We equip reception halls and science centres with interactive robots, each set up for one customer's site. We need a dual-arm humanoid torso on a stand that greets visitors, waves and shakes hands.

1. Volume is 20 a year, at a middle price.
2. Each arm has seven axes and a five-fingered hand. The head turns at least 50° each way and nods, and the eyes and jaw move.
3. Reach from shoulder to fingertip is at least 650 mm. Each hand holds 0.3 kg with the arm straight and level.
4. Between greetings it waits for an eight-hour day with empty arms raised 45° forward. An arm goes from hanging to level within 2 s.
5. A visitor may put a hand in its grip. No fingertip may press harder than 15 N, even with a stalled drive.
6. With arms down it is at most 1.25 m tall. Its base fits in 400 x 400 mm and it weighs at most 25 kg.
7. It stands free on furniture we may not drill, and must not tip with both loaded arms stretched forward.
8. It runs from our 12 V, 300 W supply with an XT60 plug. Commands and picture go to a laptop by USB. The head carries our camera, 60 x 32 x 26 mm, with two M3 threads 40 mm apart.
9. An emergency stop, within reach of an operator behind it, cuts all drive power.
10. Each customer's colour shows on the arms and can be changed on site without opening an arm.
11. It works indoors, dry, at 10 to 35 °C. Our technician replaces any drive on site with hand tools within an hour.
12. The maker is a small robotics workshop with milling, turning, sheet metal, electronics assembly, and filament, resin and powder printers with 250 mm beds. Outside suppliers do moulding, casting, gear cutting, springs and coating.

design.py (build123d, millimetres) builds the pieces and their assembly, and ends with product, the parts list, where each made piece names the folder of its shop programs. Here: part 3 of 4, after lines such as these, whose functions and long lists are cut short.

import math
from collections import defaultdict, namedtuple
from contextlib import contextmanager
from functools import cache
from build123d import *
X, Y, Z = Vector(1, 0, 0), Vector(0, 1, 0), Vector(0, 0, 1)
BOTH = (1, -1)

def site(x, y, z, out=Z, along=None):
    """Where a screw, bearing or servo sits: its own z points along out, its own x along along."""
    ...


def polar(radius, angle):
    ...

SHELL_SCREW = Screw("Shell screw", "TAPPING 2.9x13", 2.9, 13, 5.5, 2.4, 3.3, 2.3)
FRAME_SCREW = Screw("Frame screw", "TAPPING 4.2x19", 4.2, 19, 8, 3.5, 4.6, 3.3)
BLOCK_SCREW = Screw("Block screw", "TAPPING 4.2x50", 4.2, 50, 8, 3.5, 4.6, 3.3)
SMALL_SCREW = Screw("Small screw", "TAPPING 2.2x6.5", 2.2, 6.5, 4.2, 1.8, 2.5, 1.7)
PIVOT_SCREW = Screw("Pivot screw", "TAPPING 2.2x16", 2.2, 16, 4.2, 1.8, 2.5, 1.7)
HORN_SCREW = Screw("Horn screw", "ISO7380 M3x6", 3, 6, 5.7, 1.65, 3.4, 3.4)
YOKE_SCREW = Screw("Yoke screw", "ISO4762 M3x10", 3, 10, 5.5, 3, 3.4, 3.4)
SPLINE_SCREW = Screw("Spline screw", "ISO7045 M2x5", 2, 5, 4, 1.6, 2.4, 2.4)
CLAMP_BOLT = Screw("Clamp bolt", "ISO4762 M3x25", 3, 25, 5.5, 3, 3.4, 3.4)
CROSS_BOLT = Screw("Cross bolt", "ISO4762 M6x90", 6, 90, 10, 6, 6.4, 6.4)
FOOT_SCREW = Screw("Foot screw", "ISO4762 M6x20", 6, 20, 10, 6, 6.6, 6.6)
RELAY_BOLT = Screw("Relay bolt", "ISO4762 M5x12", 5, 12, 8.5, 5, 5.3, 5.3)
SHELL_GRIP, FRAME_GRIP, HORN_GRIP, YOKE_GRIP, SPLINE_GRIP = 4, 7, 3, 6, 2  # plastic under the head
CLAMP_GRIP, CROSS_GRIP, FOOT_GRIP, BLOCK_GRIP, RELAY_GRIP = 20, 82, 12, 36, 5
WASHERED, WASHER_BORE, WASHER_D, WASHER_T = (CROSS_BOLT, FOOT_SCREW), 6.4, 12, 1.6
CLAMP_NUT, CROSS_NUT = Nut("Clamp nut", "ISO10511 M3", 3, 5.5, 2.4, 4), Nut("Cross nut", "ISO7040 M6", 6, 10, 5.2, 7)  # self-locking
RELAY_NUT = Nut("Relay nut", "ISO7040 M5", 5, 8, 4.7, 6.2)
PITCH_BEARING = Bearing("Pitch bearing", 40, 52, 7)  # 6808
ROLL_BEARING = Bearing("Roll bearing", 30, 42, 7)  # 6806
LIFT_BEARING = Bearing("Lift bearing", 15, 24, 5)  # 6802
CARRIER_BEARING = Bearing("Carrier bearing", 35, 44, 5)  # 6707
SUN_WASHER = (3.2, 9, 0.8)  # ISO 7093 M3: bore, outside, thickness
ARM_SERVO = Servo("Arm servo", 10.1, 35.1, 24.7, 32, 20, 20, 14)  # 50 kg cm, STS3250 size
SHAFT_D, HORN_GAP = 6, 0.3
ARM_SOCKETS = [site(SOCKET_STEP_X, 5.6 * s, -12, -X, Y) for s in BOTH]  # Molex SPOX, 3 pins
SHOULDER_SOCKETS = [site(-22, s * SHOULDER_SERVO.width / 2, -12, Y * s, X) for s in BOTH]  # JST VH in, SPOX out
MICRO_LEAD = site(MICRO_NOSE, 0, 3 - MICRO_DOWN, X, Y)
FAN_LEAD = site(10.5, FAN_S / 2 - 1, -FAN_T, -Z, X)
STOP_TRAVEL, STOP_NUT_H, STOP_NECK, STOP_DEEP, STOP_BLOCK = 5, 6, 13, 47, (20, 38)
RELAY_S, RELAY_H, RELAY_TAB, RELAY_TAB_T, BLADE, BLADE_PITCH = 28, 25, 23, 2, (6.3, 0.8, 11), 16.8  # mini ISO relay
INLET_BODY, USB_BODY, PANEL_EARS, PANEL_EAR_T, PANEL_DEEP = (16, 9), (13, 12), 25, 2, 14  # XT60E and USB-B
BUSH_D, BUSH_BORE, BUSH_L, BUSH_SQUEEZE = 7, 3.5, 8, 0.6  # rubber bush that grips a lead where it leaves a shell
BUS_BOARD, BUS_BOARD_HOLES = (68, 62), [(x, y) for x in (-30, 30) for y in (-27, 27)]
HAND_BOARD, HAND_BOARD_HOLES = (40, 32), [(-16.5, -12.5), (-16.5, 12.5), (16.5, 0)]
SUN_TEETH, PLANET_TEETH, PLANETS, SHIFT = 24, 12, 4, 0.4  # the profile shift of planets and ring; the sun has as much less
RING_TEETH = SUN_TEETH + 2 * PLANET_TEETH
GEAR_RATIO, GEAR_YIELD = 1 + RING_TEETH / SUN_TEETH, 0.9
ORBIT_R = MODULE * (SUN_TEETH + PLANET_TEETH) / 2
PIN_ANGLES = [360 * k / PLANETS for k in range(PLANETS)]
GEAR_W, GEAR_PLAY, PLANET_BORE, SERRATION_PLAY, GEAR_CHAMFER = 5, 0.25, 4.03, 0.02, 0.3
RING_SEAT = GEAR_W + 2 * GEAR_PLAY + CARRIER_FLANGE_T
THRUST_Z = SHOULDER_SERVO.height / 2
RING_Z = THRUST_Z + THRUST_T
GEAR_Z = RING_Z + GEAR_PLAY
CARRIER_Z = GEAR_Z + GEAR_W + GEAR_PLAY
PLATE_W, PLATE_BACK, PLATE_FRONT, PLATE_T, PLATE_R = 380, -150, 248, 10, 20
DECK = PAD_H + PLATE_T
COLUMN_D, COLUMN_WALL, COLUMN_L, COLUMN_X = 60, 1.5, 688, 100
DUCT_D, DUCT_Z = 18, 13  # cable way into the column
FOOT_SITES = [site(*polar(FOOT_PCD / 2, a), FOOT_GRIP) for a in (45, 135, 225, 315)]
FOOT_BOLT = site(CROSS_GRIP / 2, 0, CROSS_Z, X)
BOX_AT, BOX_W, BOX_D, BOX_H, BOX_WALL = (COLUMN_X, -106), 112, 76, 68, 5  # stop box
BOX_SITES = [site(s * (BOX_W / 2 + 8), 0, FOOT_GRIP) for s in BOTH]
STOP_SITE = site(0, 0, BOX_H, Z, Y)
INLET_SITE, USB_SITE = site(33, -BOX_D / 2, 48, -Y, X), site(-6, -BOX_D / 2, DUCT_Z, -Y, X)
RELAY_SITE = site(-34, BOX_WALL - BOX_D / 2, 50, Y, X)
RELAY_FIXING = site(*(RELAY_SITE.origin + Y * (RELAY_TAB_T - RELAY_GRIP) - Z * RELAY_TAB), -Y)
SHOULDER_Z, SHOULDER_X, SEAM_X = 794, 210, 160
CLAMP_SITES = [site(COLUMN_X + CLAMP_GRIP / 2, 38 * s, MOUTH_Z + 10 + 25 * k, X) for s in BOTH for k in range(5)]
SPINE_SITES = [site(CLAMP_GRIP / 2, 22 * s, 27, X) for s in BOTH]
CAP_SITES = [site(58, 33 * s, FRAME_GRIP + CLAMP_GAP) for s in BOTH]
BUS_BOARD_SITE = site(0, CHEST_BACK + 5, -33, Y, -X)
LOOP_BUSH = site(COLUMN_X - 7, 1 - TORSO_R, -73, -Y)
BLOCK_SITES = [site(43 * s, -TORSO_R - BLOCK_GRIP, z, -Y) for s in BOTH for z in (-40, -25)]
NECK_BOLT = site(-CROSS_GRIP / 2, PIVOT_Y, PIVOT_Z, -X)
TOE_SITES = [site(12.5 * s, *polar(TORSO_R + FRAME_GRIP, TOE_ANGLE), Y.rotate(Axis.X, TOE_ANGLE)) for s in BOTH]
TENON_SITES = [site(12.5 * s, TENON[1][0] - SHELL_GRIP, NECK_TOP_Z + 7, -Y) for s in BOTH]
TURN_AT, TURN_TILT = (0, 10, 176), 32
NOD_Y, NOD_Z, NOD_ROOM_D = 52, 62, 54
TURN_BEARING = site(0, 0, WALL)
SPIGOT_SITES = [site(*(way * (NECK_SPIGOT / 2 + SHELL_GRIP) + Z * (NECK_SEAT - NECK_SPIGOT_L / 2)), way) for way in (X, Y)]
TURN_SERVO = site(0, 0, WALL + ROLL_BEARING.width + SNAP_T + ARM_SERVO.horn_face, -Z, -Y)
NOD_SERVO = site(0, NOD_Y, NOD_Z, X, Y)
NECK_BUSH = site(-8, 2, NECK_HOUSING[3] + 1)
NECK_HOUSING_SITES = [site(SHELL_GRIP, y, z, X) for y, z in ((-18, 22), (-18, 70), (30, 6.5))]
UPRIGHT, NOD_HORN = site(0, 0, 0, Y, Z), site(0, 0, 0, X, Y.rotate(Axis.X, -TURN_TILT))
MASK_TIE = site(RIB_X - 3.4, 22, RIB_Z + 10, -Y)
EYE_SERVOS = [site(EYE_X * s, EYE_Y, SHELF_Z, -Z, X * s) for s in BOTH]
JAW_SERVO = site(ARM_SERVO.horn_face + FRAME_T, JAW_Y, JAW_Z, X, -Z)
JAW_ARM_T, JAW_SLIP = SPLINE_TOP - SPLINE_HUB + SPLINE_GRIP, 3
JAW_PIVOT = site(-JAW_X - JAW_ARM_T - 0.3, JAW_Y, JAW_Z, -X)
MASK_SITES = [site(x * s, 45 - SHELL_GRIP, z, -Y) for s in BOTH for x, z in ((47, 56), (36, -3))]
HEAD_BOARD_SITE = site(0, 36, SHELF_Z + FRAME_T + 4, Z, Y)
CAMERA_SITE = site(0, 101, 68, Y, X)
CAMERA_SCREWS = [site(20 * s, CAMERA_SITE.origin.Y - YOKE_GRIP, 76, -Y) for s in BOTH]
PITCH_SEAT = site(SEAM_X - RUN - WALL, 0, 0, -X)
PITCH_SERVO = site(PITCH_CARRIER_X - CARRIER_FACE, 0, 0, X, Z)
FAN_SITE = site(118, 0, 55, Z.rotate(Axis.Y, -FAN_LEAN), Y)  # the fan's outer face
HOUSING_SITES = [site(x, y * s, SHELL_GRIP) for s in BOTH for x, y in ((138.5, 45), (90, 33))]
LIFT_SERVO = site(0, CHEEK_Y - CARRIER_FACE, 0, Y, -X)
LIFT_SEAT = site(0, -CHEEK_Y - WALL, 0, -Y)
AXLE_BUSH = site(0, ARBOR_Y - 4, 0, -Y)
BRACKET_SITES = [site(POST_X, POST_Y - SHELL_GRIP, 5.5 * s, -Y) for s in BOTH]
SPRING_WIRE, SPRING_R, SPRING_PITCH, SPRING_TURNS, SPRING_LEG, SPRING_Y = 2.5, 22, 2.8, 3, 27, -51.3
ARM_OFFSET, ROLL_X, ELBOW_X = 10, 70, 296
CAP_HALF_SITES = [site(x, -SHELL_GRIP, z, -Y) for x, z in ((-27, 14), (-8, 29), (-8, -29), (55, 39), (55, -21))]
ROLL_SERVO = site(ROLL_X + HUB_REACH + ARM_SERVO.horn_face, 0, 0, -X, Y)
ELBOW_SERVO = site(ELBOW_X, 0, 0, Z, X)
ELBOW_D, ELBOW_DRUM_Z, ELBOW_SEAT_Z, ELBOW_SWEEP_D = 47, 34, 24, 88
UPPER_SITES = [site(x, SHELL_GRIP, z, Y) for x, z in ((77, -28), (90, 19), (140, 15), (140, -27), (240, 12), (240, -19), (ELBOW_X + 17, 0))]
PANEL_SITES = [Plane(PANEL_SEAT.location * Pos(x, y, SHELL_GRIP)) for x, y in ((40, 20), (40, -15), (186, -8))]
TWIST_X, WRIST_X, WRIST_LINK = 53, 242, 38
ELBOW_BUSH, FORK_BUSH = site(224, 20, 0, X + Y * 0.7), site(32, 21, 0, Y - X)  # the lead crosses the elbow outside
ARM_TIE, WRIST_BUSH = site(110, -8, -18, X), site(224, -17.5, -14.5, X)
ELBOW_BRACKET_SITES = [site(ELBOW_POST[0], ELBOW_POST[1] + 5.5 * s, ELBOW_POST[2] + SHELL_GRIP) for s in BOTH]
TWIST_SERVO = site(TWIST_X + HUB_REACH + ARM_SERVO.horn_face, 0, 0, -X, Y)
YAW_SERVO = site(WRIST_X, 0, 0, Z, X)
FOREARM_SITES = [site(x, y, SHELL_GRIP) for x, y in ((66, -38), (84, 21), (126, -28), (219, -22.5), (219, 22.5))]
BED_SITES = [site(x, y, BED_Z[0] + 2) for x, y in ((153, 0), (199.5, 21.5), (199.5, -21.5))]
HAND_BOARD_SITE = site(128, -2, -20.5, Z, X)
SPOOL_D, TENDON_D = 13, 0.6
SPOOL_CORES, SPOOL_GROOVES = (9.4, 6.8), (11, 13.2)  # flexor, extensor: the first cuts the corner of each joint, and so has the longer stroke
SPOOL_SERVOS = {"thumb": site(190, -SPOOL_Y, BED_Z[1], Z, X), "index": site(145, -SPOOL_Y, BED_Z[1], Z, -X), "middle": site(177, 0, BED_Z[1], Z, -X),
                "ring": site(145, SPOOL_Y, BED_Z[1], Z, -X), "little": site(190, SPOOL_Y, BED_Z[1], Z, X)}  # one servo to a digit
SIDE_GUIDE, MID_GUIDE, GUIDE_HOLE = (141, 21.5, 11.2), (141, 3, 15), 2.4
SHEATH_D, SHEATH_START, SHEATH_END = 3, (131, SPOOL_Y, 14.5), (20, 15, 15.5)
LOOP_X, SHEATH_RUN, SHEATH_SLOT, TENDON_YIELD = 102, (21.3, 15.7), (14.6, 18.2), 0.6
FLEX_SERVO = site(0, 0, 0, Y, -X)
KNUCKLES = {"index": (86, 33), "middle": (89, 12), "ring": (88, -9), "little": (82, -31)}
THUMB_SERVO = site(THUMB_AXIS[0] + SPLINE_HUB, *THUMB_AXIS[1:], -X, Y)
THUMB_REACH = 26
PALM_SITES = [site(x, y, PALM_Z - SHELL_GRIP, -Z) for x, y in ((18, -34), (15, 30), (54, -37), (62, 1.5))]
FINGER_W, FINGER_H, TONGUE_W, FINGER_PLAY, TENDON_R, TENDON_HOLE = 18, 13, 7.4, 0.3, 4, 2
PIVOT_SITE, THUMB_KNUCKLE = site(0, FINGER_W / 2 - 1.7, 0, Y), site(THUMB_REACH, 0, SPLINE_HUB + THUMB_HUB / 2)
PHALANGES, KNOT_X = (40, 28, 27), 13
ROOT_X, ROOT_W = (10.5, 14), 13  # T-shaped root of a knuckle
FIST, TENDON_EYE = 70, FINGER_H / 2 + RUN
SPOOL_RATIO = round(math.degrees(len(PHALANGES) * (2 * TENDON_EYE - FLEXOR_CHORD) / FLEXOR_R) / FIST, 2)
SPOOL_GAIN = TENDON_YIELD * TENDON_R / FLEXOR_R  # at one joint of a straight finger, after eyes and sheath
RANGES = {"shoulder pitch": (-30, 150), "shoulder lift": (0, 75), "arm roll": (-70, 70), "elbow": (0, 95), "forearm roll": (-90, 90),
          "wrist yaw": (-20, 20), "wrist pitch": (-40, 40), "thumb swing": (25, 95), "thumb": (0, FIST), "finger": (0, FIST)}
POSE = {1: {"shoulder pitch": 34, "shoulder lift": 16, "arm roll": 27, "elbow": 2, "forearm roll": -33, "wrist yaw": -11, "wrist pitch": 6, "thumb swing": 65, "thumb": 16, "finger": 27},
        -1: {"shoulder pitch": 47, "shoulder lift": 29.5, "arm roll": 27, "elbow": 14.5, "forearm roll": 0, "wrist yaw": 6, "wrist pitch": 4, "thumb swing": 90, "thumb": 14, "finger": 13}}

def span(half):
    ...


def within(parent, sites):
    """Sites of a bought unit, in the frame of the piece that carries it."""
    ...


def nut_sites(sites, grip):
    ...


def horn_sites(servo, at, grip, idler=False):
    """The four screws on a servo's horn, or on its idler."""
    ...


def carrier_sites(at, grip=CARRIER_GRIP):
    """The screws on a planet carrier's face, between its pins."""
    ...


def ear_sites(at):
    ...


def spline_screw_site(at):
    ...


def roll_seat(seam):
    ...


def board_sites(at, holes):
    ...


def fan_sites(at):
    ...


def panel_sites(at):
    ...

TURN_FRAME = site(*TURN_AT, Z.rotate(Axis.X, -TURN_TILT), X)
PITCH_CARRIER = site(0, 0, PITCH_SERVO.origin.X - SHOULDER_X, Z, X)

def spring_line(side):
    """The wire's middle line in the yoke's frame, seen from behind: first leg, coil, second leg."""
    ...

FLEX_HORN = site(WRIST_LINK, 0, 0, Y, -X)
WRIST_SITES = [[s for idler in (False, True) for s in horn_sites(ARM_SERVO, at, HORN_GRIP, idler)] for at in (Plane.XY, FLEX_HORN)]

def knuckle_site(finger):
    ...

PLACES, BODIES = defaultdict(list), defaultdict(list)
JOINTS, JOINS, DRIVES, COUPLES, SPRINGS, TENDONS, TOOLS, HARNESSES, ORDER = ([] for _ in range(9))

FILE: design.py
BENCH = [ORDER]  # the last list takes the next step


def listed(vector):
    return [round(v, 4) for v in vector]


class Link:
    """A rigid body and a frame on it. On the left (side -1) sizes are read mirrored in z."""

    def __init__(self, body, frame=Location(), side=1):
        self.body, self.frame, self.side = body, frame, side

    def flip(self, v):
        x, y, z = v
        return Vector(x, y, z * self.side)

    def point(self, *xyz):
        return listed((self.frame * Pos(self.flip(xyz))).position)

    def way(self, v):
        return listed(((self.frame * Pos(self.flip(v))).position - self.frame.position).normalized())

    def at(self, place=Plane.XY):
        """The place of a piece that both sides share."""
        return self.frame * site(*self.flip(place.origin), self.flip(place.z_dir), self.flip(place.x_dir)).location

    def on(self, place):
        """Another frame on the same body."""
        return Link(self.body, self.frame * site(*self.flip(place.origin), self.flip(place.z_dir) * self.side, self.flip(place.x_dir)).location, self.side)

    def hinge(self, joint, body, origin, axis, limits=None, angle=0):
        JOINTS.append({"name": joint, "type": "hinge", "on": self.body, "moves": body, "at": self.point(*origin), "axis": self.way(axis * self.side)})
        if limits:
            JOINTS[-1]["range"] = [limit - angle for limit in limits]
        return Link(body, self.frame * Location(self.flip(origin), self.flip(axis) * self.side, angle), self.side)


def copy_of(piece, link, place):
    PLACES[piece].append(place)
    BODIES[link.body].append(name := f"{piece}-{len(PLACES[piece])}")
    return name


def step(copies, way=None, travel=60, path=None):
    BENCH[-1].append({"put": list(copies), **({"path": path} if path else {"from": way, "travel": travel} if way else {})})


def put(piece, link, place=None, way=None, travel=60):
    """One copy on a site, or a handed piece in its link's frame; it comes from way."""
    name = copy_of(piece, link, link.at(place) if place else link.frame)
    step([name], way and link.way(way), travel)
    return name


def fasten(part, link, sites, travel=70):
    """Screws on their washers, or nuts, each along its own axis."""
    steps = defaultdict(list)
    for piece, height in [("Washer", -WASHER_T)] * (part in WASHERED) + [(part.piece, 0)]:
        for s in sites:
            steps[piece, tuple(link.way(s.z_dir))].append(copy_of(piece, link, link.at(s.offset(height))))
    for (_, way), copies in steps.items():
        step(copies, list(way), travel)


def bolt(screw, nut, link, sites, grip, travel=40):
    fasten(nut, link, nut_sites(sites, grip), travel)
    fasten(screw, link, sites, travel + screw.length)


@contextmanager
def aside(name):
    """A sub-assembly that is built on the bench."""
    BENCH.append([])
    yield "@" + name
    ORDER.append({"group": name, "steps": BENCH.pop()})


RATINGS = {"Shoulder servo": (2.7, 8.3, 220), "Arm servo": (1.6, 4.9, 450), "Micro servo": (0.07, 0.23, 600)}  # N m rated, N m peak, degrees a second


def servo(kind, joint, link, place, moving, way=None, horn=None, idler=False, ratio=1, gain=1):
    """A servo with its case on link; its output turns with the moving body, where it sits at horn."""
    output = moving.at(horn) if horn else link.at(place)
    parts = [("case", link, link.at(place)), ("output", moving, output)] + [("idler", moving, output * Rot(180, 0, 0))] * idler
    copies = [copy_of(f"{kind} {part}", body, at) for part, body, at in parts]
    step(copies, way and link.way(way))
    rated, peak, speed = RATINGS[kind]
    DRIVES.append({"joint": joint, "by": copies[:2], "rated": round(rated * gain, 3), "peak": round(peak * gain, 3), "speed": round(speed / ratio), "brake": False})
    return copies[0]


def bearing(kind, link, seat, moving, way=None, snap=False):
    rings = [copy_of(f"{kind.piece} {ring} ring", body, link.at(seat)) for ring, body in (("outer", link), ("inner", moving))]
    step(rings, link.way(way or seat.z_dir), 45)
    if snap:
        step([copy_of(f"{kind.piece.split()[0]} snap ring", moving, link.at(seat.offset(kind.width)))], link.way(seat.z_dir), 45)
    return rings


def join(how, copy, *others):
    JOINS.extend([copy, other, how] for other in others)


def shoulder_drive(joint, shell, place, yoke, carrier_place):
    """A shoulder servo with its sun, and its planetary gear, each built on the bench: the servo's case, and the two groups."""
    ring, carrier = Link(shell.body, shell.at(place)), Link(yoke.body, yoke.at(carrier_place))
    ring_x, ring_y, ring_z = (Vector(ring.way(v)) for v in (X, Y, Z))
    carrier_x = Vector(carrier.way(X))
    posed = math.degrees(math.atan2(carrier_x.dot(ring_y), carrier_x.dot(ring_x)))
    hinge = next(j for j in JOINTS if j["name"] == joint)
    sense = math.copysign(1, ring_z.dot(Vector(hinge["axis"]))) * (1 if hinge["moves"] == yoke.body else -1)  # of the carrier in the ring
    spin = -RING_TEETH / PLANET_TEETH
    sun = ring.hinge(f"{joint} sun", f"{joint} sun", (0, 0, 0), Z, angle=GEAR_RATIO * posed + 180 / SUN_TEETH)
    with aside(f"{joint} servo") as motor:
        case = servo("Shoulder servo", joint, ring, Plane.XY, sun, horn=Plane.XY, ratio=GEAR_RATIO, gain=GEAR_RATIO * GEAR_YIELD)
        sun_copy = put("Sun gear", sun, site(0, 0, GEAR_Z, Z, X), Z, 20)
        put("Sun washer", sun, site(0, 0, GEAR_Z + GEAR_W), Z, 20)
        fasten(HORN_SCREW, sun, [site(0, 0, GEAR_Z + GEAR_W + SUN_WASHER[2])], 20)
    with aside(f"{joint} gear") as gear:
        carrier_copy = put("Planet carrier", carrier, Plane.XY.offset(CARRIER_Z))
        pins = [copy_of("Planet pin", carrier, carrier.at(site(*polar(ORBIT_R, a), GEAR_Z))) for a in PIN_ANGLES]
        step(pins, carrier.way(-Z), 20)
        outer, inner = bearing(CARRIER_BEARING, ring, Plane.XY.offset(RING_Z + RING_SEAT), carrier)
        ring_copy = put("Ring gear", ring, Plane.XY.offset(RING_Z), -Z, 20)
        planets = []
        for k, a in enumerate(PIN_ANGLES, 1):
            planet = carrier.hinge(name := f"{joint} planet {k}", name, (*polar(ORBIT_R, a), GEAR_Z), Z, angle=a + spin * posed)
            planets.append(put("Planet gear", planet, Plane.XY, -Z, 20))
            COUPLES.append({"follows": name, "drive": joint, "ratio": sense * spin, "between": [planets[-1], ring_copy], "planet": True})
        put("Thrust plate", ring, Plane.XY.offset(THRUST_Z), -Z, 20)
    COUPLES.append({"follows": sun.body, "drive": joint, "ratio": sense * GEAR_RATIO, "between": [sun_copy, planets[0]], "planet": True})
    join("press", carrier_copy, inner, *pins)
    join("press", ring_copy, outer)
    return case, motor, gear


def bush(link, at, shell, how="press"):
    """A rubber bush in a shell; it is returned as a hold of the lead that runs through it."""
    join(how, copy := put("Cable bush", link, at, at.z_dir, 20), shell)
    return {"by": copy, "at": link.point(*at.offset(-BUSH_L / 2).origin), "along": link.way(at.z_dir)}


DECK_LINK = Link("stand", Pos(0, 0, DECK))
STOP_BOX = Link("stand", Pos(*BOX_AT, DECK))
TORSO = Link("stand", Pos(0, 0, SHOULDER_Z))


def fit_stand():
    plate = put("Base plate", DECK_LINK, site(0, 0, -PLATE_T))
    for x in span(PLATE_W / 2 - PLATE_R):
        for y in (PLATE_BACK + PLATE_R, PLATE_FRONT - PLATE_R):
            join("glue", put("Rubber pad", DECK_LINK, site(x, y, -PLATE_T), -Z, 10), plate)
    for s in reversed(BOTH):
        foot = DECK_LINK.on(site(s * COLUMN_X, 0, 0))
        with aside("right column" if s > 0 else "left column") as column:
            put("Column foot", foot)
            put("Column", foot, way=Z)
            bolt(CROSS_BOLT, CROSS_NUT, foot, [FOOT_BOLT], CROSS_GRIP, 30)
        step([column], [0, 0, 1])
        fasten(FOOT_SCREW, foot, FOOT_SITES)
    with aside("stop box") as box:
        put("Stop box", STOP_BOX)
        put("Power relay", STOP_BOX, RELAY_SITE, -Z, 80)
        bolt(RELAY_BOLT, RELAY_NUT, STOP_BOX, [RELAY_FIXING], RELAY_GRIP)
        JOINTS.append({"name": "stop button", "type": "slide", "on": "stand", "moves": "stop button", "at": STOP_BOX.point(*STOP_SITE.origin), "axis": [0, 0, -1],
                       "range": [0, STOP_TRAVEL], "holds_by": ["Stop button body-1", "Stop button head-1"]})
        step([copy_of("Stop button body", STOP_BOX, STOP_BOX.at(STOP_SITE)), copy_of("Stop button head", Link("stop button"), STOP_BOX.at(STOP_SITE))], [0, 0, 1])
        put("Stop button nut", STOP_BOX, STOP_SITE, -Z, 80)
        put("Stop button contacts", STOP_BOX, STOP_SITE, -Z, 80)
        for piece, at in (("Power inlet", INLET_SITE), ("USB socket", USB_SITE)):
            put(piece, STOP_BOX, at, -Y)
            fasten(SMALL_SCREW, STOP_BOX, panel_sites(at))
    step([box], [0, 0, 1])
    fasten(FOOT_SCREW, STOP_BOX, BOX_SITES)


def fit_torso():
    sides = {"Right": TORSO, "Left": Link("stand", TORSO.frame * Rot(0, 0, 180))}
    for own, side in sides.items():
        with aside(f"{own.lower()} torso"):
            put(f"{own} torso half", TORSO)
            fasten(CLAMP_NUT, side, nut_sites(CLAMP_SITES, CLAMP_GRIP), COLUMN_X)
    with aside("torso") as torso:
        step(["@right torso"])
        step(["@left torso"], [-1, 0, 0])
        bolt(CLAMP_BOLT, CLAMP_NUT, TORSO, SPINE_SITES, CLAMP_GRIP)
        put("Neck block", TORSO, way=-Y)
        fasten(BLOCK_SCREW, TORSO, BLOCK_SITES)
        put("Bus board", TORSO, BUS_BOARD_SITE, Y, 100)
        fasten(SMALL_SCREW, TORSO, board_sites(BUS_BOARD_SITE, BUS_BOARD_HOLES), 100)
    step([torso], [0, 0, 1], 130)
    for (own, side), column in zip(sides.items(), ("Column-2", "Column-1")):  # ten bolts across the gap draw each socket tight on its column
        join("clamp", column, put("Socket clamp", side, way=X), f"{own} torso half-1")
        fasten(CLAMP_BOLT, side, CLAMP_SITES)


def fit_head():
    collar = TORSO.on(TURN_FRAME)
    neck = collar.hinge("neck turn", "neck", (0, 0, 0), Z, (-60, 60))
    level = neck.on(site(0, NOD_Y, NOD_Z, Z.rotate(Axis.X, TURN_TILT), X))
    head = level.hinge("neck nod", "head", (0, 0, 0), X, (-20, 20))
    jaw = head.on(JAW_SERVO).hinge("jaw", "jaw", (0, 0, 0), -Z, (0, 12))
    with aside("neck drive") as drive:
        hub = put("Neck hub", collar)
        _, inner = bearing(ROLL_BEARING, neck, TURN_BEARING, TORSO, snap=True)
        turn = servo("Arm servo", "neck turn", neck, TURN_SERVO, TORSO, Z)
        fasten(HORN_SCREW, collar, horn_sites(ARM_SERVO, TURN_SERVO, HORN_GRIP), 90)
        put("Left neck housing", neck, way=-X)
        nod = servo("Arm servo", "neck nod", neck, NOD_SERVO, head, X, idler=True)
        put("Right neck housing", neck, way=X)
        fasten(SHELL_SCREW, neck, NECK_HOUSING_SITES)
        neck_bush = bush(neck, NECK_BUSH, "Left neck housing-1")
    join("press", inner, hub)
    with aside("neck truss") as truss:
        put("Neck top", TORSO)
        put("Right neck plate", TORSO, way=-Z)
        put("Left neck plate", TORSO, way=-Z, travel=170)
        fasten(SHELL_SCREW, TORSO, TENON_SITES)
    step([truss], [0, 0, 1])
    bolt(CROSS_BOLT, CROSS_NUT, TORSO, [NECK_BOLT], CROSS_GRIP)
    fasten(FRAME_SCREW, TORSO, TOE_SITES)
    step([drive], collar.way(Z))
    fasten(SHELL_SCREW, collar, SPIGOT_SITES)
    with aside("head frame") as frame:
        put("Head frame", head)
        cases = []
        for name, at in zip(("right eye", "left eye", "jaw"), (*EYE_SERVOS, JAW_SERVO)):
            moving = jaw if name == "jaw" else head.on(at).hinge(name, name, (0, 0, 0), -Z, (-25, 25))
            case = servo("Micro servo", name, head, at, moving, at.z_dir)
            cases.append((case, at))
            fasten(SMALL_SCREW, head, ear_sites(at), 25)
            if name != "jaw":
                put("Eyeball", moving, site(0, 0, 0, Z, X * -at.x_dir.X), Z, 12)
                fasten(SPLINE_SCREW, moving, [spline_screw_site(Plane.XY)], 25)
        board = put("Hand board", head, HEAD_BOARD_SITE, Z)
        fasten(SMALL_SCREW, head, board_sites(HEAD_BOARD_SITE, HAND_BOARD_HOLES))
    step([frame], head.way(Y), 80)
    for idler in (False, True):
        fasten(HORN_SCREW, head, horn_sites(ARM_SERVO, NOD_HORN, HORN_GRIP, idler))
    step([copy_of("Jaw", jaw, head.frame)], path=[[JAW_SLIP - 0.1, 0, 0], [0, 0, -60]])
    fasten(SPLINE_SCREW, jaw, [spline_screw_site(Plane.XY)])
    fasten(PIVOT_SCREW, head, [JAW_PIVOT])
    with aside("mask") as mask:
        put("Mask", head)
        put("Camera", head, CAMERA_SITE, Y)
        fasten(YOKE_SCREW, head, CAMERA_SCREWS, 100)
    step([mask], head.way(Y), 130)
    fasten(SHELL_SCREW, head, MASK_SITES)
    wire_head(neck, head, turn, nod, neck_bush, board, cases)


def fit_digit(name, root, angle, limits):
    """Three phalanges on pivot screws, closed and opened by the two tendons of one spool."""
    links, joints = [], [f"{name} {joint}" for joint in ("knuckle", "second joint", "tip joint")]
    for joint, piece, reach in zip(joints, ("First phalanx", "Second phalanx", "Fingertip"), (0, *PHALANGES)):
        root = root.hinge(joint, f"{name} {piece.lower()}", (reach, 0, 0), Y, limits, angle)
        put(piece, root, Plane.XY, X, 30)
        fasten(PIVOT_SCREW, Link(root.body, root.at()), [PIVOT_SITE], 20)
        links.append(root)
    COUPLES.append({"follows": f"{name} spool", "drive": joints[0], "ratio": SPOOL_RATIO, "cable": True})
    # The tendons set only the sum of the three angles, so that the finger wraps what it grips; here they turn alike
    COUPLES.extend({"follows": joints[k], "drive": joints[0], "ratio": 1, "cable": True} for k in (1, 2))
    return links


def fit_arm(side):
    hand_of = "right" if side > 0 else "left"
    own, pose = hand_of.title(), POSE[side]

    def axis(parent, joint, body, origin, about):
        return parent.hinge(f"{hand_of} {joint}", f"{hand_of} {body}", origin, about, RANGES[joint], pose[joint])

    housing = TORSO.on(site(0, 0, 0, -Y, X * side))
    yoke = axis(Link("stand", site(side * SHOULDER_X, 0, SHOULDER_Z, X, -Z).location, side), "shoulder pitch", "yoke", (0, 0, 0), Z)
    cap = axis(yoke, "shoulder lift", "shoulder cap", (0, 0, 0), -Y)
    hub = cap.on(site(0, 0, ARM_OFFSET))
    upper = axis(hub, "arm roll", "upper arm", (0, 0, 0), X)
    fork = axis(upper, "elbow", "elbow fork", (ELBOW_X, 0, 0), Z)
    fore = axis(fork, "forearm roll", "forearm", (0, 0, 0), X)
    wrist = axis(fore, "wrist yaw", "wrist", (WRIST_X, 0, 0), Z)
    palm = axis(wrist, "wrist pitch", "hand", (WRIST_LINK, 0, 0), Y)
    thumb = axis(palm.on(THUMB_SERVO), "thumb swing", "thumb base", (0, 0, 0), Z)
    unit = {"torso bush": bush(TORSO, site(side * LOOP_BUSH.origin.X, LOOP_BUSH.origin.Y, LOOP_BUSH.origin.Z, -Y), f"{own} torso half-1")}

    unit["pitch"], unit["pitch servo"], gear = shoulder_drive(f"{hand_of} shoulder pitch", housing, PITCH_SERVO, yoke, PITCH_CARRIER)
    with aside(f"{hand_of} shoulder") as shoulder:
        yoke_copy = put(f"{own} yoke", yoke)
        _, inner = bearing(PITCH_BEARING, housing, PITCH_SEAT, yoke, snap=True)
        step([gear], housing.way(-X))
        fasten(YOKE_SCREW, yoke, carrier_sites(PITCH_CARRIER), 100)
        step([unit["pitch servo"]], housing.way(-X))
        halves = put("Housing front", housing, way=-Z), put("Housing back", housing, way=Z)
        fasten(SHELL_SCREW, housing, HOUSING_SITES)
        rotor = housing.on(FAN_SITE).hinge(f"{hand_of} fan", f"{hand_of} fan rotor", (0, 0, 0), Z)
        fan = [copy_of("Fan frame", housing, rotor.frame), copy_of("Fan rotor", rotor, rotor.frame)]
        step(fan, rotor.way(Z))
        fasten(SHELL_SCREW, housing, fan_sites(FAN_SITE))
        lift_outer, lift_inner = bearing(LIFT_BEARING, yoke, LIFT_SEAT, cap)
    unit["fan"] = fan[0]
    join("press", yoke_copy, inner, lift_outer)
    step([shoulder], [0, 0, 1])
    girdle = Link("stand", TORSO.frame * Rot(0, 0, 90 - 90 * side))
    unit["girdle"] = put("Girdle cap", girdle, way=Z)
    fasten(FRAME_SCREW, girdle, CAP_SITES)
    for shell in halves:
        join("clamp", shell, unit["girdle"], f"{own} torso half-1")

    unit["lift"], unit["lift servo"], gear = shoulder_drive(f"{hand_of} shoulder lift", cap, LIFT_SERVO, yoke, LIFT_SERVO)
    with aside(f"{hand_of} upper arm") as upper_group:
        unit["hub"] = put("Roll hub", hub, Plane.XY)
        _, inner = bearing(ROLL_BEARING, upper, roll_seat(ROLL_X), hub, snap=True)
        unit["roll"] = servo("Arm servo", f"{hand_of} arm roll", upper, ROLL_SERVO, hub, X, ROLL_SERVO)
        fasten(HORN_SCREW, hub, horn_sites(ARM_SERVO, ROLL_SERVO, HORN_GRIP))
        put(f"{own} arm back", upper, way=-Y)
        unit["elbow"] = servo("Arm servo", f"{hand_of} elbow", upper, ELBOW_SERVO, fork, Y, Plane.XY, idler=True)
        _, elbow_inner = bearing(ROLL_BEARING, upper, ELBOW_SERVO.offset(ELBOW_SEAT_Z), fork, Y)
        unit["elbow bush"] = bush(upper, ELBOW_BUSH, put(f"{own} arm front", upper, way=Y))
        fasten(SHELL_SCREW, upper, UPPER_SITES)
        put(f"{own} arm panel", upper, way=Z)
        fasten(SHELL_SCREW, upper, PANEL_SITES)
        put(f"{own} cap front", cap, way=Y)
        step([gear], cap.way(-Y))
        step([unit["lift servo"]], cap.way(-Y))
        put(f"{own} cap back", cap, way=-Y)
        fasten(SHELL_SCREW, cap, CAP_HALF_SITES)
    join("press", inner, unit["hub"])
    step([upper_group], yoke.way(Z), 100)
    fasten(YOKE_SCREW, yoke, carrier_sites(LIFT_SERVO))
    drum = Link(yoke.body, yoke.frame * site(0, SPRING_Y, 0, -Y, X).location)
    line = spring_line(side)
    SPRINGS.append({"copy": put(f"{own} spring", drum, way=Z), "from": [yoke.body, drum.point(*line[0] @ 0)], "to": [cap.body, drum.point(*line[2] @ 1)]})
    unit["bracket"] = put("Spring bracket", cap, way=-Y)
    join("press", lift_inner, unit["bracket"])
    fasten(SHELL_SCREW, cap, BRACKET_SITES)
    unit["axle bush"] = bush(cap, AXLE_BUSH, unit["bracket"])

    spools = {}
    with aside(f"{hand_of} servo bed") as bed:
        put("Servo bed", fore, Plane.XY)
        for digit, at in SPOOL_SERVOS.items():
            spool = spools[digit] = fore.on(site(*at.origin, Z, -X)).hinge(f"{hand_of} {digit} spool", f"{hand_of} {digit} spool", (0, 0, 0), Z)
            unit[digit] = servo("Micro servo", f"{hand_of} {digit} knuckle", fore, at, spool, Z, ratio=SPOOL_RATIO, gain=SPOOL_GAIN)
            fasten(SMALL_SCREW, fore, ear_sites(at))
        for spool in spools.values():
            put("Spool", spool, Plane.XY, Z)
            fasten(SPLINE_SCREW, spool, [spline_screw_site(Plane.XY)])
    with aside(f"{hand_of} forearm belly") as belly:
        unit["wrist bush"] = bush(fore, WRIST_BUSH, put(f"{own} forearm belly", fore))
        unit["board"] = put("Hand board", fore, HAND_BOARD_SITE, Z)
        fasten(SMALL_SCREW, fore, board_sites(HAND_BOARD_SITE, HAND_BOARD_HOLES))
    with aside(f"{hand_of} forearm") as fore_group:
        fork_copy = put(f"{own} elbow fork", fork)
        unit["fork bush"] = bush(fork, FORK_BUSH, fork_copy)
        _, inner = bearing(ROLL_BEARING, fore, roll_seat(TWIST_X), fork, snap=True)
        unit["twist"] = servo("Arm servo", f"{hand_of} forearm roll", fore, TWIST_SERVO, fork, X, TWIST_SERVO)
        fasten(HORN_SCREW, fork, horn_sites(ARM_SERVO, TWIST_SERVO, HORN_GRIP), 110)
        step([belly], fore.way(-Z))
        unit["yaw"] = servo("Arm servo", f"{hand_of} wrist yaw", fore, YAW_SERVO, wrist, Z, Plane.XY, idler=True)
        step([bed], fore.way(Z))
        fasten(SMALL_SCREW, fore, BED_SITES)
        put(f"{own} forearm back", fore, way=Z)
        fasten(SHELL_SCREW, fore, FOREARM_SITES)
        put("Wrist link", wrist, way=X)
        fasten(HORN_SCREW, wrist, WRIST_SITES[0])
    join("press", inner, fork_copy)
    step([fore_group], fork.way(-Z), 80)
    fasten(HORN_SCREW, fork, horn_sites(ARM_SERVO, Plane.XY, HORN_GRIP, True))
    join("press", elbow_inner, put(f"{own} elbow bracket", fork, way=Z))
    fasten(HORN_SCREW, fork, horn_sites(ARM_SERVO, Plane.XY, HORN_GRIP))
    fasten(SHELL_SCREW, fork, ELBOW_BRACKET_SITES)

    roots, digits = {finger: palm.on(knuckle_site(finger)) for finger in KNUCKLES}, {}
    for finger, root in roots.items():
        with aside(f"{hand_of} {finger} finger"):
            put("Knuckle", root, Plane.XY)
            digits[finger] = fit_digit(f"{hand_of} {finger}", root, pose["finger"], RANGES["finger"])
    with aside(f"{hand_of} thumb drive") as thumb_drive:
        unit["swing"] = servo("Micro servo", f"{hand_of} thumb swing", palm, THUMB_SERVO, thumb, horn=Plane.XY)
        put("Thumb base", thumb, Plane.XY, Z)
        fasten(SPLINE_SCREW, thumb, [spline_screw_site(Plane.XY)])
    with aside(f"{hand_of} hand") as hand_group:
        put(f"{own} hand back", palm)
        for finger in KNUCKLES:
            step([f"@{hand_of} {finger} finger"], palm.way(-Z), 30)
        unit["flex"] = servo("Arm servo", f"{hand_of} wrist pitch", palm, FLEX_SERVO, wrist, -Z, FLEX_HORN, idler=True)
        step([thumb_drive], palm.way(-Z))
        TOOLS.append({"on": put(f"{own} palm", palm, way=-Z), "at": palm.point(70, 0, -30), "payload_kg": 0.3})
        fasten(SHELL_SCREW, palm, PALM_SITES)
        roots["thumb"] = thumb.on(THUMB_KNUCKLE)
        digits["thumb"] = fit_digit(f"{hand_of} thumb", roots["thumb"], pose["thumb"], RANGES["thumb"])
    step([hand_group], wrist.way(X))
    fasten(HORN_SCREW, wrist, WRIST_SITES[1])
    for edge in BOTH:
        line_through(SHEATH_D, "black plastic", sheath_way(fore, wrist, palm, edge))
    for digit in SPOOL_SERVOS:
        thread_tendons(digit, spools[digit], fore, wrist, palm, roots[digit], digits[digit])
    wire_arm(side, housing, cap, hub, upper, fork, fore, wrist, palm, unit)


# ================================================================ tendons
def line_through(d, finish, points):
    """A line through (link, x, y, z) points; at each it keeps to the shorter of its two stretches."""
    spots = [Vector(link.point(*xyz)) for link, *xyz in points]
    chords = [b - a for a, b in zip(spots, spots[1:])]
    ways = [chords[0], *(a / a.length ** 2 + b / b.length ** 2 for a, b in zip(chords, chords[1:])), chords[-1]]
    TENDONS.append({"d": d, "finish": finish, "through": [[p[0].body, listed(s), listed(w.normalized())] for p, s, w in zip(points, spots, ways)]})


def sheath_way(fore, wrist, palm, edge, dy=0, dz=0):
    """From the bed's socket on one edge, round the loop and along the other edge to the hand; dy and dz beside the sheath's middle."""
    (x0, y0, z0), (run_y, run_z), (x1, y1, z1) = SHEATH_START, SHEATH_RUN, SHEATH_END
    radius, slot, rise = (y0 + run_y) / 2, sum(SHEATH_SLOT) / 2, 2.5 if edge < 0 else 5.8  # one loop passes over the other
    way = [(fore, x0, y0 + dy, z0), (fore, x0 - 6, y0 + dy, z0)]
    for angle, z in ((90, z0 + 0.2 * rise), (135, z0 + 1.2 + 0.5 * rise), (180, z0 + rise), (225, run_z + 0.5 * rise), (270, run_z)):
        x, y = polar(radius + dy, angle)
        way.append((fore, LOOP_X + radius + x, y0 - radius + y, z))
    way += [(link, x, -y - dy, z) for link, x, y, z in (
        (fore, 140, run_y, run_z), (fore, 190, run_y, run_z), (fore, 208, slot, z0), (fore, 228, slot, z0),
        (wrist, WRIST_LINK / 2, y1, z1 + 1.5), (palm, x1 - 9, y1, z1), (palm, x1, y1, z1))]
    return [(link, x, y * edge, z + dz) for link, x, y, z in way]


def thread_tendons(digit, spool, fore, wrist, palm, base, links):
    """Flexor and extensor: from the spool through guide, sheath and knuckle, past each joint's pulley to the knot in the tip."""
    x, y, z = SPOOL_SERVOS[digit].origin
    for pull, core_d, groove in zip(BOTH, SPOOL_CORES, SPOOL_GROOVES):
        core, free = (core_d + TENDON_D) / 2, TENDON_EYE - 1.5 if pull > 0 else 1
        edge = math.copysign(1, y) if y else pull
        dy, dz = polar(0.6, 72 * ({"thumb": 0, "little": 0, "index": 2, "ring": 2}.get(digit, 4) + (pull < 0 and y != 0)))
        way = [*((spool, *polar(core, pull * a), groove) for a in (360, 315, 270, 225, 190, 180)), *((fore, x - dx, y - pull * core, z + groove) for dx in (0, 1))]
        guide = None if x < SIDE_GUIDE[0] + SPOOL_D else SIDE_GUIDE if y else MID_GUIDE
        if guide:
            way += [(fore, guide[0] - dx, guide[1] * edge, guide[2] - 0.35 * pull) for dx in span(2)]
        sheath = sheath_way(fore, wrist, palm, edge, dy, dz)
        way += [(fore, SHEATH_START[0] + 3, *sheath[0][2:]), *sheath, (palm, SHEATH_END[0] + 2.5, *sheath[-1][2:])]
        side = -pull * TENDON_R
        if digit == "thumb":
            way += [(palm, 27, 21, 13 - pull), (base, -THUMB_REACH - 8, 0, 3.6 - pull), (base, -THUMB_REACH - 5, 0, 3.6 - pull), (base, 5 - THUMB_REACH, 0, 3.6 - pull), (base, -12, 0, side)]
        else:
            way += [(palm, 36, sheath[-1][2], 14.5 + dz), (base, -24, 0, 3 - pull), (base, -ROOT_X[1], 0, max(side, 0)), (base, -6, 0, side)]
        way.append((base, -free, 0, side))
        for link, length in zip(links, PHALANGES):
            way += [(link, free, 0, side), (link, TENDON_EYE, 0, side), (link, KNOT_X if link is links[-1] else length - free, 0, side)]
        line_through(TENDON_D, "white plastic", way)


# ================================================================ wiring
# Rails and loads:
#   +12V  outside supply, 25 A, through a lead with a 20 A fuse, the XT60 inlet and a 40 A relay to the bus board (J1).
#         The two NC contacts of the stop button lie in the two leads of the relay's coil.
#   Pitch rails, 12 V, a 10 A fuse each: the pitch servo (J3, J5), wired for 6.2 A; it takes 2.4 A with the loaded arm level.
#   Arm rails, 12 V, a 6.3 A fuse each: the lift servo (J4, J6), which takes 2.4 A with the loaded arm level and is wired for 5.7 A, and from it,
#         3 A in all, arm roll, elbow, forearm roll, hand board, wrist yaw and wrist pitch in a chain of AWG22.
#         Each servo has its driver and encoder inside. None has a brake: at a stop the arms sink against the gearing.
#   Head rail, 12 V, 2.5 A fuse: neck turn, neck nod and the head's hand board in a chain (J7); both fans (J8, J9).
#   +6V   3 A from each hand board: five spools and the thumb swing, or both eyes and the jaw.
#   +5V   from the laptop's USB (J2), or from the board's own regulator: serial bridge and bus buffers. The camera has its own USB cable.
BUS_SOCKETS = {"J1": (-19, -22), "J2": (0, -26), "J3": (-16, 22), "J4": (-25, 0), "J5": (16, 22), "J6": (25, 0), "J7": (0, 26), "J8": (-28, 14), "J9": (28, 14)}
HAND_SOCKETS = {"J1": (-10, -6), "J2": (-10, 6), "J3": (-4, 11.5), "J4": (-4, 3.8), "J5": (-4, -3.8), "J6": (-4, -11.5), "J7": (1, 7.5), "J8": (1, -7.5)}
FUSED_RAILS = {"J3": "RIGHT_PITCH_12V", "J4": "RIGHT_12V", "J5": "LEFT_PITCH_12V", "J6": "LEFT_12V", "J7": "HEAD_12V"}
HEAVY = ("AWG20 silicone", "+12V", ("white", "red", "orange"))
LIGHT = ("AWG22 silicone", "+12V", ("black", "red", "white"))
FINE = ("AWG28 silicone", "+6V", ("brown", "red", "orange"))
FREE_LENGTHS = {  # mm between the ends and holds of each lead; both arms take the same, but for the shoulder loops
    "Supply": (115, 65, 95, 895), "Coil lead": (75,), "USB": (65, 940), "pitch lead": (165,), "fan lead": (130,), "Right shoulder loop": (130, 335, 100), "Left shoulder loop": (130, 205, 100),
    "roll lead": (150, 90), "elbow lead": (175,), "forearm lead": (105, 117, 158), "board lead": (55,), "yaw lead": (135,),
    "thumb lead": (110,), "index lead": (50,), "middle lead": (65,), "ring lead": (55,), "little lead": (100,), "wrist lead": (40, 164), "thumb swing lead": (295,),
    "Neck lead": (125, 150), "Nod lead": (115,), "Head lead": (30, 185), "Right eye lead": (100,), "Left eye lead": (135,), "Jaw lead": (225,), "Camera cable": (65, 345, 830, 95)}


def socket(copy, link, place, by, **more):
    return {"on": copy, "by": by, "at": link.point(*place.origin), "out": link.way(place.z_dir), "row": link.way(place.x_dir), **more}


def servo_socket(copy, link, at, k, **more):
    large = copy.startswith("Shoulder")
    return socket(copy, link, within(at, SHOULDER_SOCKETS if large else ARM_SOCKETS)[k], "JST VH 3" if large and k == 0 else "SPOX 3", keyed="numbered sleeve", **more)


def micro_lead(copy, link, at):
    return socket(copy, link, within(at, [MICRO_LEAD])[0], "lead", pitch=1)


def header(board, ref, **more):
    return {"board": board, "ref": ref, "keyed": "numbered sleeve", **more}


def via(link, *points):
    return [link.point(*p) for p in points]


def held(how, copy, link, at, **more):
    return {**({"tie": copy} if how == "tie" else {"by": how, "on": copy}), "at": link.point(*at.origin), "along": link.way(at.z_dir), **more}


def harness(name, after, start, way, end, cover=None, **conductors):
    """One lead from start to end, along points and holds."""
    lengths = iter(FREE_LENGTHS.get(name) or FREE_LENGTHS[name.partition(" ")[2]])
    holds, run = {}, ["a", next(lengths)]
    for spot in way:
        if isinstance(spot, dict):
            holds[key := f"h{len(holds) + 1}"] = spot
            run += [key, next(lengths)]
        else:
            run.append(spot)
    run.append("b")
    HARNESSES.append({"name": name, "after": after, "ends": {"a": start, "b": end}, "holds": holds, "runs": [{"via": run, "cover": cover} if cover else run], **conductors})


def bus_lead(name, after, start, way, end, kind, amps, cover="twisted"):
    """A three-wire servo lead: ground, supply, data."""
    size, rail, colours = kind
    rail = FUSED_RAILS[start["ref"]] if start.get("board") == "Bus board-1" else rail
    wires = [[net, f"a.{k + 1}", f"b.{k + 1}", f"{size} {colours[k]}", amps if k < 2 else 0.01] for k, net in enumerate(("GND", rail, "DATA"))]
    harness(name, after, start, way, end, cover, wires=wires)

def wire_stand():
    def up_the_column(y, z):
        return [*via(DECK_LINK, (COLUMN_X + y, -62, z), (COLUMN_X + y, -28, z), (COLUMN_X + y, 12, 28), (COLUMN_X + y, 12, 200), (COLUMN_X + 10, y, 620)),
                *via(TORSO, (COLUMN_X - 2, y, -92), (72, y, -77), (42, y + 4, -58))]

    contacts, low = "Stop button contacts-1", BOX_H - STOP_DEEP + 8
    inlet = site(INLET_SITE.origin.X, PANEL_DEEP - BOX_D / 2, INLET_SITE.origin.Z, Y, X)
    lengths, blades = FREE_LENGTHS["Supply"], RELAY_SITE.offset(RELAY_H + 1)
    HARNESSES.append({
        "name": "Supply", "after": "Socket clamp-2",
        "ends": {"inlet": socket("Power inlet-1", STOP_BOX, inlet, "solder", pitch=7.2, after="Power inlet-1"),
                 "stop_in": socket(contacts, STOP_BOX, site(STOP_BLOCK[1] / 2, 0, low, X, Y), "ferrule", pitch=10, after="Power inlet-1"),
                 "relay": socket("Power relay-1", STOP_BOX, site(*blades.origin, Y, Z), "spade 6.3", pitch=BLADE_PITCH, after="Power inlet-1"),
                 "board": header("Bus board-1", "J1", fitted_in_place=True)},
        "holds": {"fork": held("glue", "Stop box-1", STOP_BOX, site(4, BOX_D / 2 - 2, DUCT_Z, Y))},
        "runs": [["inlet", lengths[0], *via(STOP_BOX, (40, 14, 44), (24, 22, 26), (6, 18, 14)), "fork"],
                 ["inlet", lengths[1], *via(STOP_BOX, (42, -4, 46), (45, 0, 34)), "stop_in"],
                 ["relay", lengths[2], *via(STOP_BOX, (-28, 26, 42), (-14, 20, 26), (0, 16, 15)), "fork"],
                 {"via": ["fork", lengths[3], *up_the_column(4, DUCT_Z), *via(TORSO, (24, 14, -52)), "board"], "cover": "twisted"}],
        "wires": [*([net, a, b.format(k), "AWG18 silicone red", 10] for k in (1, 2) for net, a, b in (("VIN", "inlet.1", "relay.1"), ("+12V", "relay.2", "board.{}"))),
                  ["VIN", "inlet.1", "stop_in.1", "AWG18 silicone red", 0.15], ["GND", "inlet.2", "stop_in.2", "AWG18 silicone black", 0.15],
                  *(["GND", "inlet.2", f"board.{k}", "AWG18 silicone black", 10] for k in (3, 4))]})
    harness("Coil lead", "Power inlet-1", socket(contacts, STOP_BOX, site(-STOP_BLOCK[1] / 2, 0, low, -X, Y), "ferrule", pitch=10), via(STOP_BOX, (-42, 6, 26), (-44, 24, 34)),
            socket("Power relay-1", STOP_BOX, blades, "spade 6.3", pitch=BLADE_PITCH),
            wires=[["COIL+", "a.1", "b.1", "AWG18 silicone red", 0.15], ["COIL-", "a.2", "b.2", "AWG18 silicone black", 0.15]])
    usb = site(USB_SITE.origin.X, PANEL_DEEP - BOX_D / 2, USB_SITE.origin.Z, Y, X)
    cores = [[net, str(k + 1), str(k + 1), colour, 0.1] for k, (net, colour) in enumerate((("VBUS", "red"), ("D-", "white"), ("D+", "green"), ("GND", "black")))]
    harness("USB", "Socket clamp-2", socket("USB socket-1", STOP_BOX, usb, "mould", after="USB socket-1"),
            [held("glue", "Stop box-1", STOP_BOX, site(-6, BOX_D / 2 - 2, DUCT_Z, Y)), *up_the_column(-4, DUCT_Z), *via(TORSO, (18, 24, -62), (0, 10, -60))],
            header("Bus board-1", "J2", fitted_in_place=True), cables=[{"kind": "4x0.08 screened USB cable", "d": 3, "from": "a", "to": "b", "cores": cores}])


def wire_arm(side, housing, cap, hub, upper, fork, fore, wrist, palm, unit):
    own, board = "Right" if side > 0 else "Left", unit["board"]
    pitch_ref, loop_ref, fan_ref = ("J3", "J4", "J8") if side > 0 else ("J5", "J6", "J9")

    def chest(*points):
        return via(TORSO, *((x * side, y, z) for x, y, z in points))

    def hand_socket(ref, **more):
        x, y = HAND_SOCKETS[ref]
        return header(board, next(r for r, at in HAND_SOCKETS.items() if at == (x, y * side)), after=unit["yaw"], **more)  # before the bed is lowered

    bus_lead(f"{own} pitch lead", unit["girdle"], header("Bus board-1", pitch_ref, fitted_in_place=True),
             [*chest((18, 6, -8)), *via(housing, (42, -5, -5), (74, -7, -6), (82.5, -15, -8), (88, -23, -9), (100, -25, -5), (106, -33, -9), (101, -35, -19))],
             servo_socket(unit["pitch"], housing, PITCH_SERVO, 0, after=unit["pitch servo"]), HEAVY, 6.2)
    fan = Link(housing.body, housing.at(FAN_SITE))
    harness(f"{own} fan lead", unit["girdle"], header("Bus board-1", fan_ref), [*chest((27, -10, -14)), *via(housing, (42, 0, 7), (76, 2, 8), (82.5, 4, 16), (85, 6, 26)), *via(fan, (10.5, 20, -22))],
            socket(unit["fan"], fan, FAN_LEAD, "lead", pitch=1.2), "twisted", wires=[["HEAD_12V", "a.1", "b.1", "AWG26 red", 0.08], ["GND", "a.2", "b.2", "AWG26 black", 0.08]])

    x, _, z = LOOP_BUSH.origin
    slack = ((112, -66, -88), (150, -78, -140), (186, -84, -172), (204, -84, -110), (216, -92, -66)) if side > 0 else ((90, -66, -56), (118, -70, -52), (176, -74, -84))
    bus_lead(f"{own} shoulder loop", unit["bracket"], header("Bus board-1", loop_ref, fitted_in_place=True),
             [*chest((30, 2, -40), (52, -9, -60), (80, -8, z), (x, -24, z)), unit["torso bush"], *chest(*slack),
              unit["axle bush"], *via(cap, (0, -36, 0), (4, -28.5, 7), (9, -28, 21), (17, -23, 34), (22, -16, 35))],
             servo_socket(unit["lift"], cap, LIFT_SERVO, 0, after=unit["lift servo"]), HEAVY, 8.7)
    bus_lead(f"{own} roll lead", unit["lift servo"], servo_socket(unit["lift"], cap, LIFT_SERVO, 1),
             [*via(cap, (32, -15, -27), (46, -12, -24), (53, -9, -10)), *via(hub, (64, 0, 2), (78, 0, 3), (84, 0, -10)), *via(upper, (92, 0, -24)),
              held("tie", f"{own} arm back-1", upper, ARM_TIE, after=f"{own} arm back-1"), *via(upper, (132, -12, -22), (142, -34, -12), (130, -38, -5.6))],
             servo_socket(unit["roll"], upper, ROLL_SERVO, 0, after=f"{own} arm back-1"), LIGHT, 3)
    bus_lead(f"{own} elbow lead", unit["elbow"], servo_socket(unit["roll"], upper, ROLL_SERVO, 1), via(upper, (130, -38, 5.6), (160, -30, 4), (250, -6, -10)),
             servo_socket(unit["elbow"], upper, ELBOW_SERVO, 1), LIGHT, 2.6)
    bus_lead(f"{own} forearm lead", f"{own} elbow bracket-1", servo_socket(unit["elbow"], upper, ELBOW_SERVO, 0, after=unit["elbow"]),
             [*via(upper, (245, 5, -10), (212, -6, -8), (208, 4, 0)), unit["elbow bush"], *via(upper, (262, 29, 0), (ELBOW_X, 32, 0)),
              unit["fork bush"], *via(fork, (50, 3, -3), (63, 0, -1), (67, 0, 10)), *via(fore, (76, 2, 20), (88, -8, 20), (103, -27, 17.5), (116, -30, 12), (113, -34, 5))],
             servo_socket(unit["twist"], fore, TWIST_SERVO, 1, after=unit["twist"], fitted_in_place=True), LIGHT, 1.8, "sleeve")
    bed = f"@{own.lower()} servo bed"
    bus_lead(f"{own} board lead", bed, servo_socket(unit["twist"], fore, TWIST_SERVO, 0), via(fore, (112, -34, -5), (118, -22, 2)), hand_socket("J1"), LIGHT, 1.5)
    bus_lead(f"{own} yaw lead", bed, hand_socket("J2"), via(fore, (118, 10, 3), (122, 16, -8), (140, 10, -15.5), (172, 3, -17), (205, 5.6, -14)),
             servo_socket(unit["yaw"], fore, YAW_SERVO, 0, after=unit["yaw"]), LIGHT, 0.8)
    for digit, ref, points in (("little", "J7", ((203, 14, -13), (194, 16, -16.5), (150, 15.5, -16), (137, 12, -15), (133, 8, -7))),
                               ("ring", "J4", ((131, 12, -5), (125, 9, 5))),
                               ("middle", "J8", ((163, -3, -13), (153, -6, -16), (140, -7, -15.5), (134, -8, -8))),
                               ("index", "J5", ((130, -13, -6), (125, -10, 4))),
                               ("thumb", "J6", ((203, -14, -12), (194, -16, -16.5), (150, -16, -16), (136, -18, -14), (128, -18, -6)))):
        bus_lead(f"{own} {digit} lead", bed, micro_lead(unit[digit], fore, SPOOL_SERVOS[digit]), via(fore, *points), hand_socket(ref), FINE, 0.3)
    hand_group = f"@{own.lower()} hand"
    bus_lead(f"{own} wrist lead", hand_group, servo_socket(unit["yaw"], fore, YAW_SERVO, 1, after=unit["yaw"]),
             [*via(fore, (202, -11, -15)), unit["wrist bush"], *via(wrist, (WRIST_LINK / 2, -16, -16)), *via(palm, (22, -8, -15.5), (40, -6, -14), (49, -14, -3), (42, -12, 5.6))],
             servo_socket(unit["flex"], palm, FLEX_SERVO, 0, after=unit["flex"], fitted_in_place=True), LIGHT, 0.4)
    bus_lead(f"{own} thumb swing lead", hand_group, micro_lead(unit["swing"], palm, THUMB_SERVO),
             [*via(palm, (58, 38, -2), (52, 28, 4), (46, 2, 3), (42, -1, -10), (22, 1, -16)), *via(wrist, (WRIST_LINK / 2, 12, -17)),
              *via(fore, (217, 16, -15), (190, 12, -18), (150, 13, -17), (136, 17, -14), (128, 15, -6))],
             hand_socket("J3", fitted_in_place=True), FINE, 0.3)


def wire_head(neck, head, turn, nod, neck_bush, board, micro_servos):
    bus_lead("Neck lead", "@neck drive", header("Bus board-1", "J7", fitted_in_place=True),
             [*via(TORSO, (0, -6, 0), (0, 0, 30), (0, 2, 60)), held("tie", "Right neck plate-1", TORSO, site(2, 11.5, 97)), *via(TORSO, (0, 22, 114), (0, 45, 124)), *via(neck, (0, 62, 14), (0, 58, 36))],
             servo_socket(turn, neck, TURN_SERVO, 0, after="Left neck housing-1"), LIGHT, 1.5)
    bus_lead("Nod lead", nod, servo_socket(turn, neck, TURN_SERVO, 1), via(neck, (12, 39, 41), (18, 28, 36), (18, 4, 42), (13, 0, 54)), servo_socket(nod, neck, NOD_SERVO, 1), LIGHT, 1)
    bus_lead("Head lead", "@head frame", servo_socket(nod, neck, NOD_SERVO, 0, after=nod),
             [neck_bush, *via(head, (-8, -22, 92), (-22, 8, 116), (-24, 28, 100), (-8, 26, 74))],
             header(board, "J2", fitted_in_place=True), (LIGHT[0], "+12V", FINE[2]), 0.5)
    ways = (((47, 68, 64), (42, 36, 72), (22, 24, 76)), ((-47, 68, 64), (-52, 36, 76), (-44, 10, 80), (-22, 20, 76)),
            ((8, 22, -48), (-12, 4, -44), (-32, -14, -26), (-42, -4, 8), (-34, 2, 50), (-18, 12, 74)))
    for name, (case, at), points, ref in zip(("Right eye", "Left eye", "Jaw"), micro_servos, ways, ("J6", "J3", "J4")):
        bus_lead(f"{name} lead", "@head frame", micro_lead(case, head, at), via(head, *points), header(board, ref), FINE, 0.2)
    harness("Camera cable", "@mask", socket("Camera-1", head, CAMERA_SITE.reverse(), "USB-C", after="Camera-1"),
            [held("tie", "Mask-1", head, MASK_TIE, after="Camera-1"), *via(head, (14, -10, 74), (28, -50, 50)), *via(TORSO, (30, -8, 210), (26, -24, 160), (8, -38, 110), (0, -41, 80)),
             held("tie", "Right neck plate-1", TORSO, site(2, -48, 59, -Y * 0.62 - Z)), *via(TORSO, (0, -68, 34), (0, -86, 10), (1, -90, -12), (10, -96, -50), (66, -96, -200), (84, -95, -430)),
             held("tape", "Stop box-1", STOP_BOX, site(-BOX_W / 2 - 2, 20, BOX_H - 12, -Z))],
            {"by": "open", "at": STOP_BOX.point(-BOX_W / 2 - 30, -BOX_D / 2, 4), "out": [0, 1, 0]}, cables=[{"kind": "USB flex cable", "d": 3.5, "from": "a", "to": "b", "amps": 0.3}])


# ================================================================ the product
def made(name, material, finish):
    return {name: {"folder": name.lower().replace(" ", "_"), "material": material, "finish": finish}}


def printed(finish, *names):
    return {key: entry for name in names for key, entry in made(name, "PETG", finish).items()}


def handed(*names):
    return [f"{side} {name}" for name in names for side in ("Right", "Left")]


def bought(name, material, finish, grams, threads=None):
    return {"bought": name, "material": material, "finish": finish, "grams": grams, **({"threads": threads} if threads else {})}


def thread(d, pitch, x, y, zs, male=False):
    return {"male": male, "d": d, "pitch": pitch, "from": [x, y, zs[0]], "to": [x, y, zs[1]]}


def horn_threads(kind):
    return [thread(3, 0.5, s.origin.X, s.origin.Y, (kind.horn_face, kind.height / 2 + HORN_GAP)) for s in horn_sites(kind, Plane.XY, 0)]
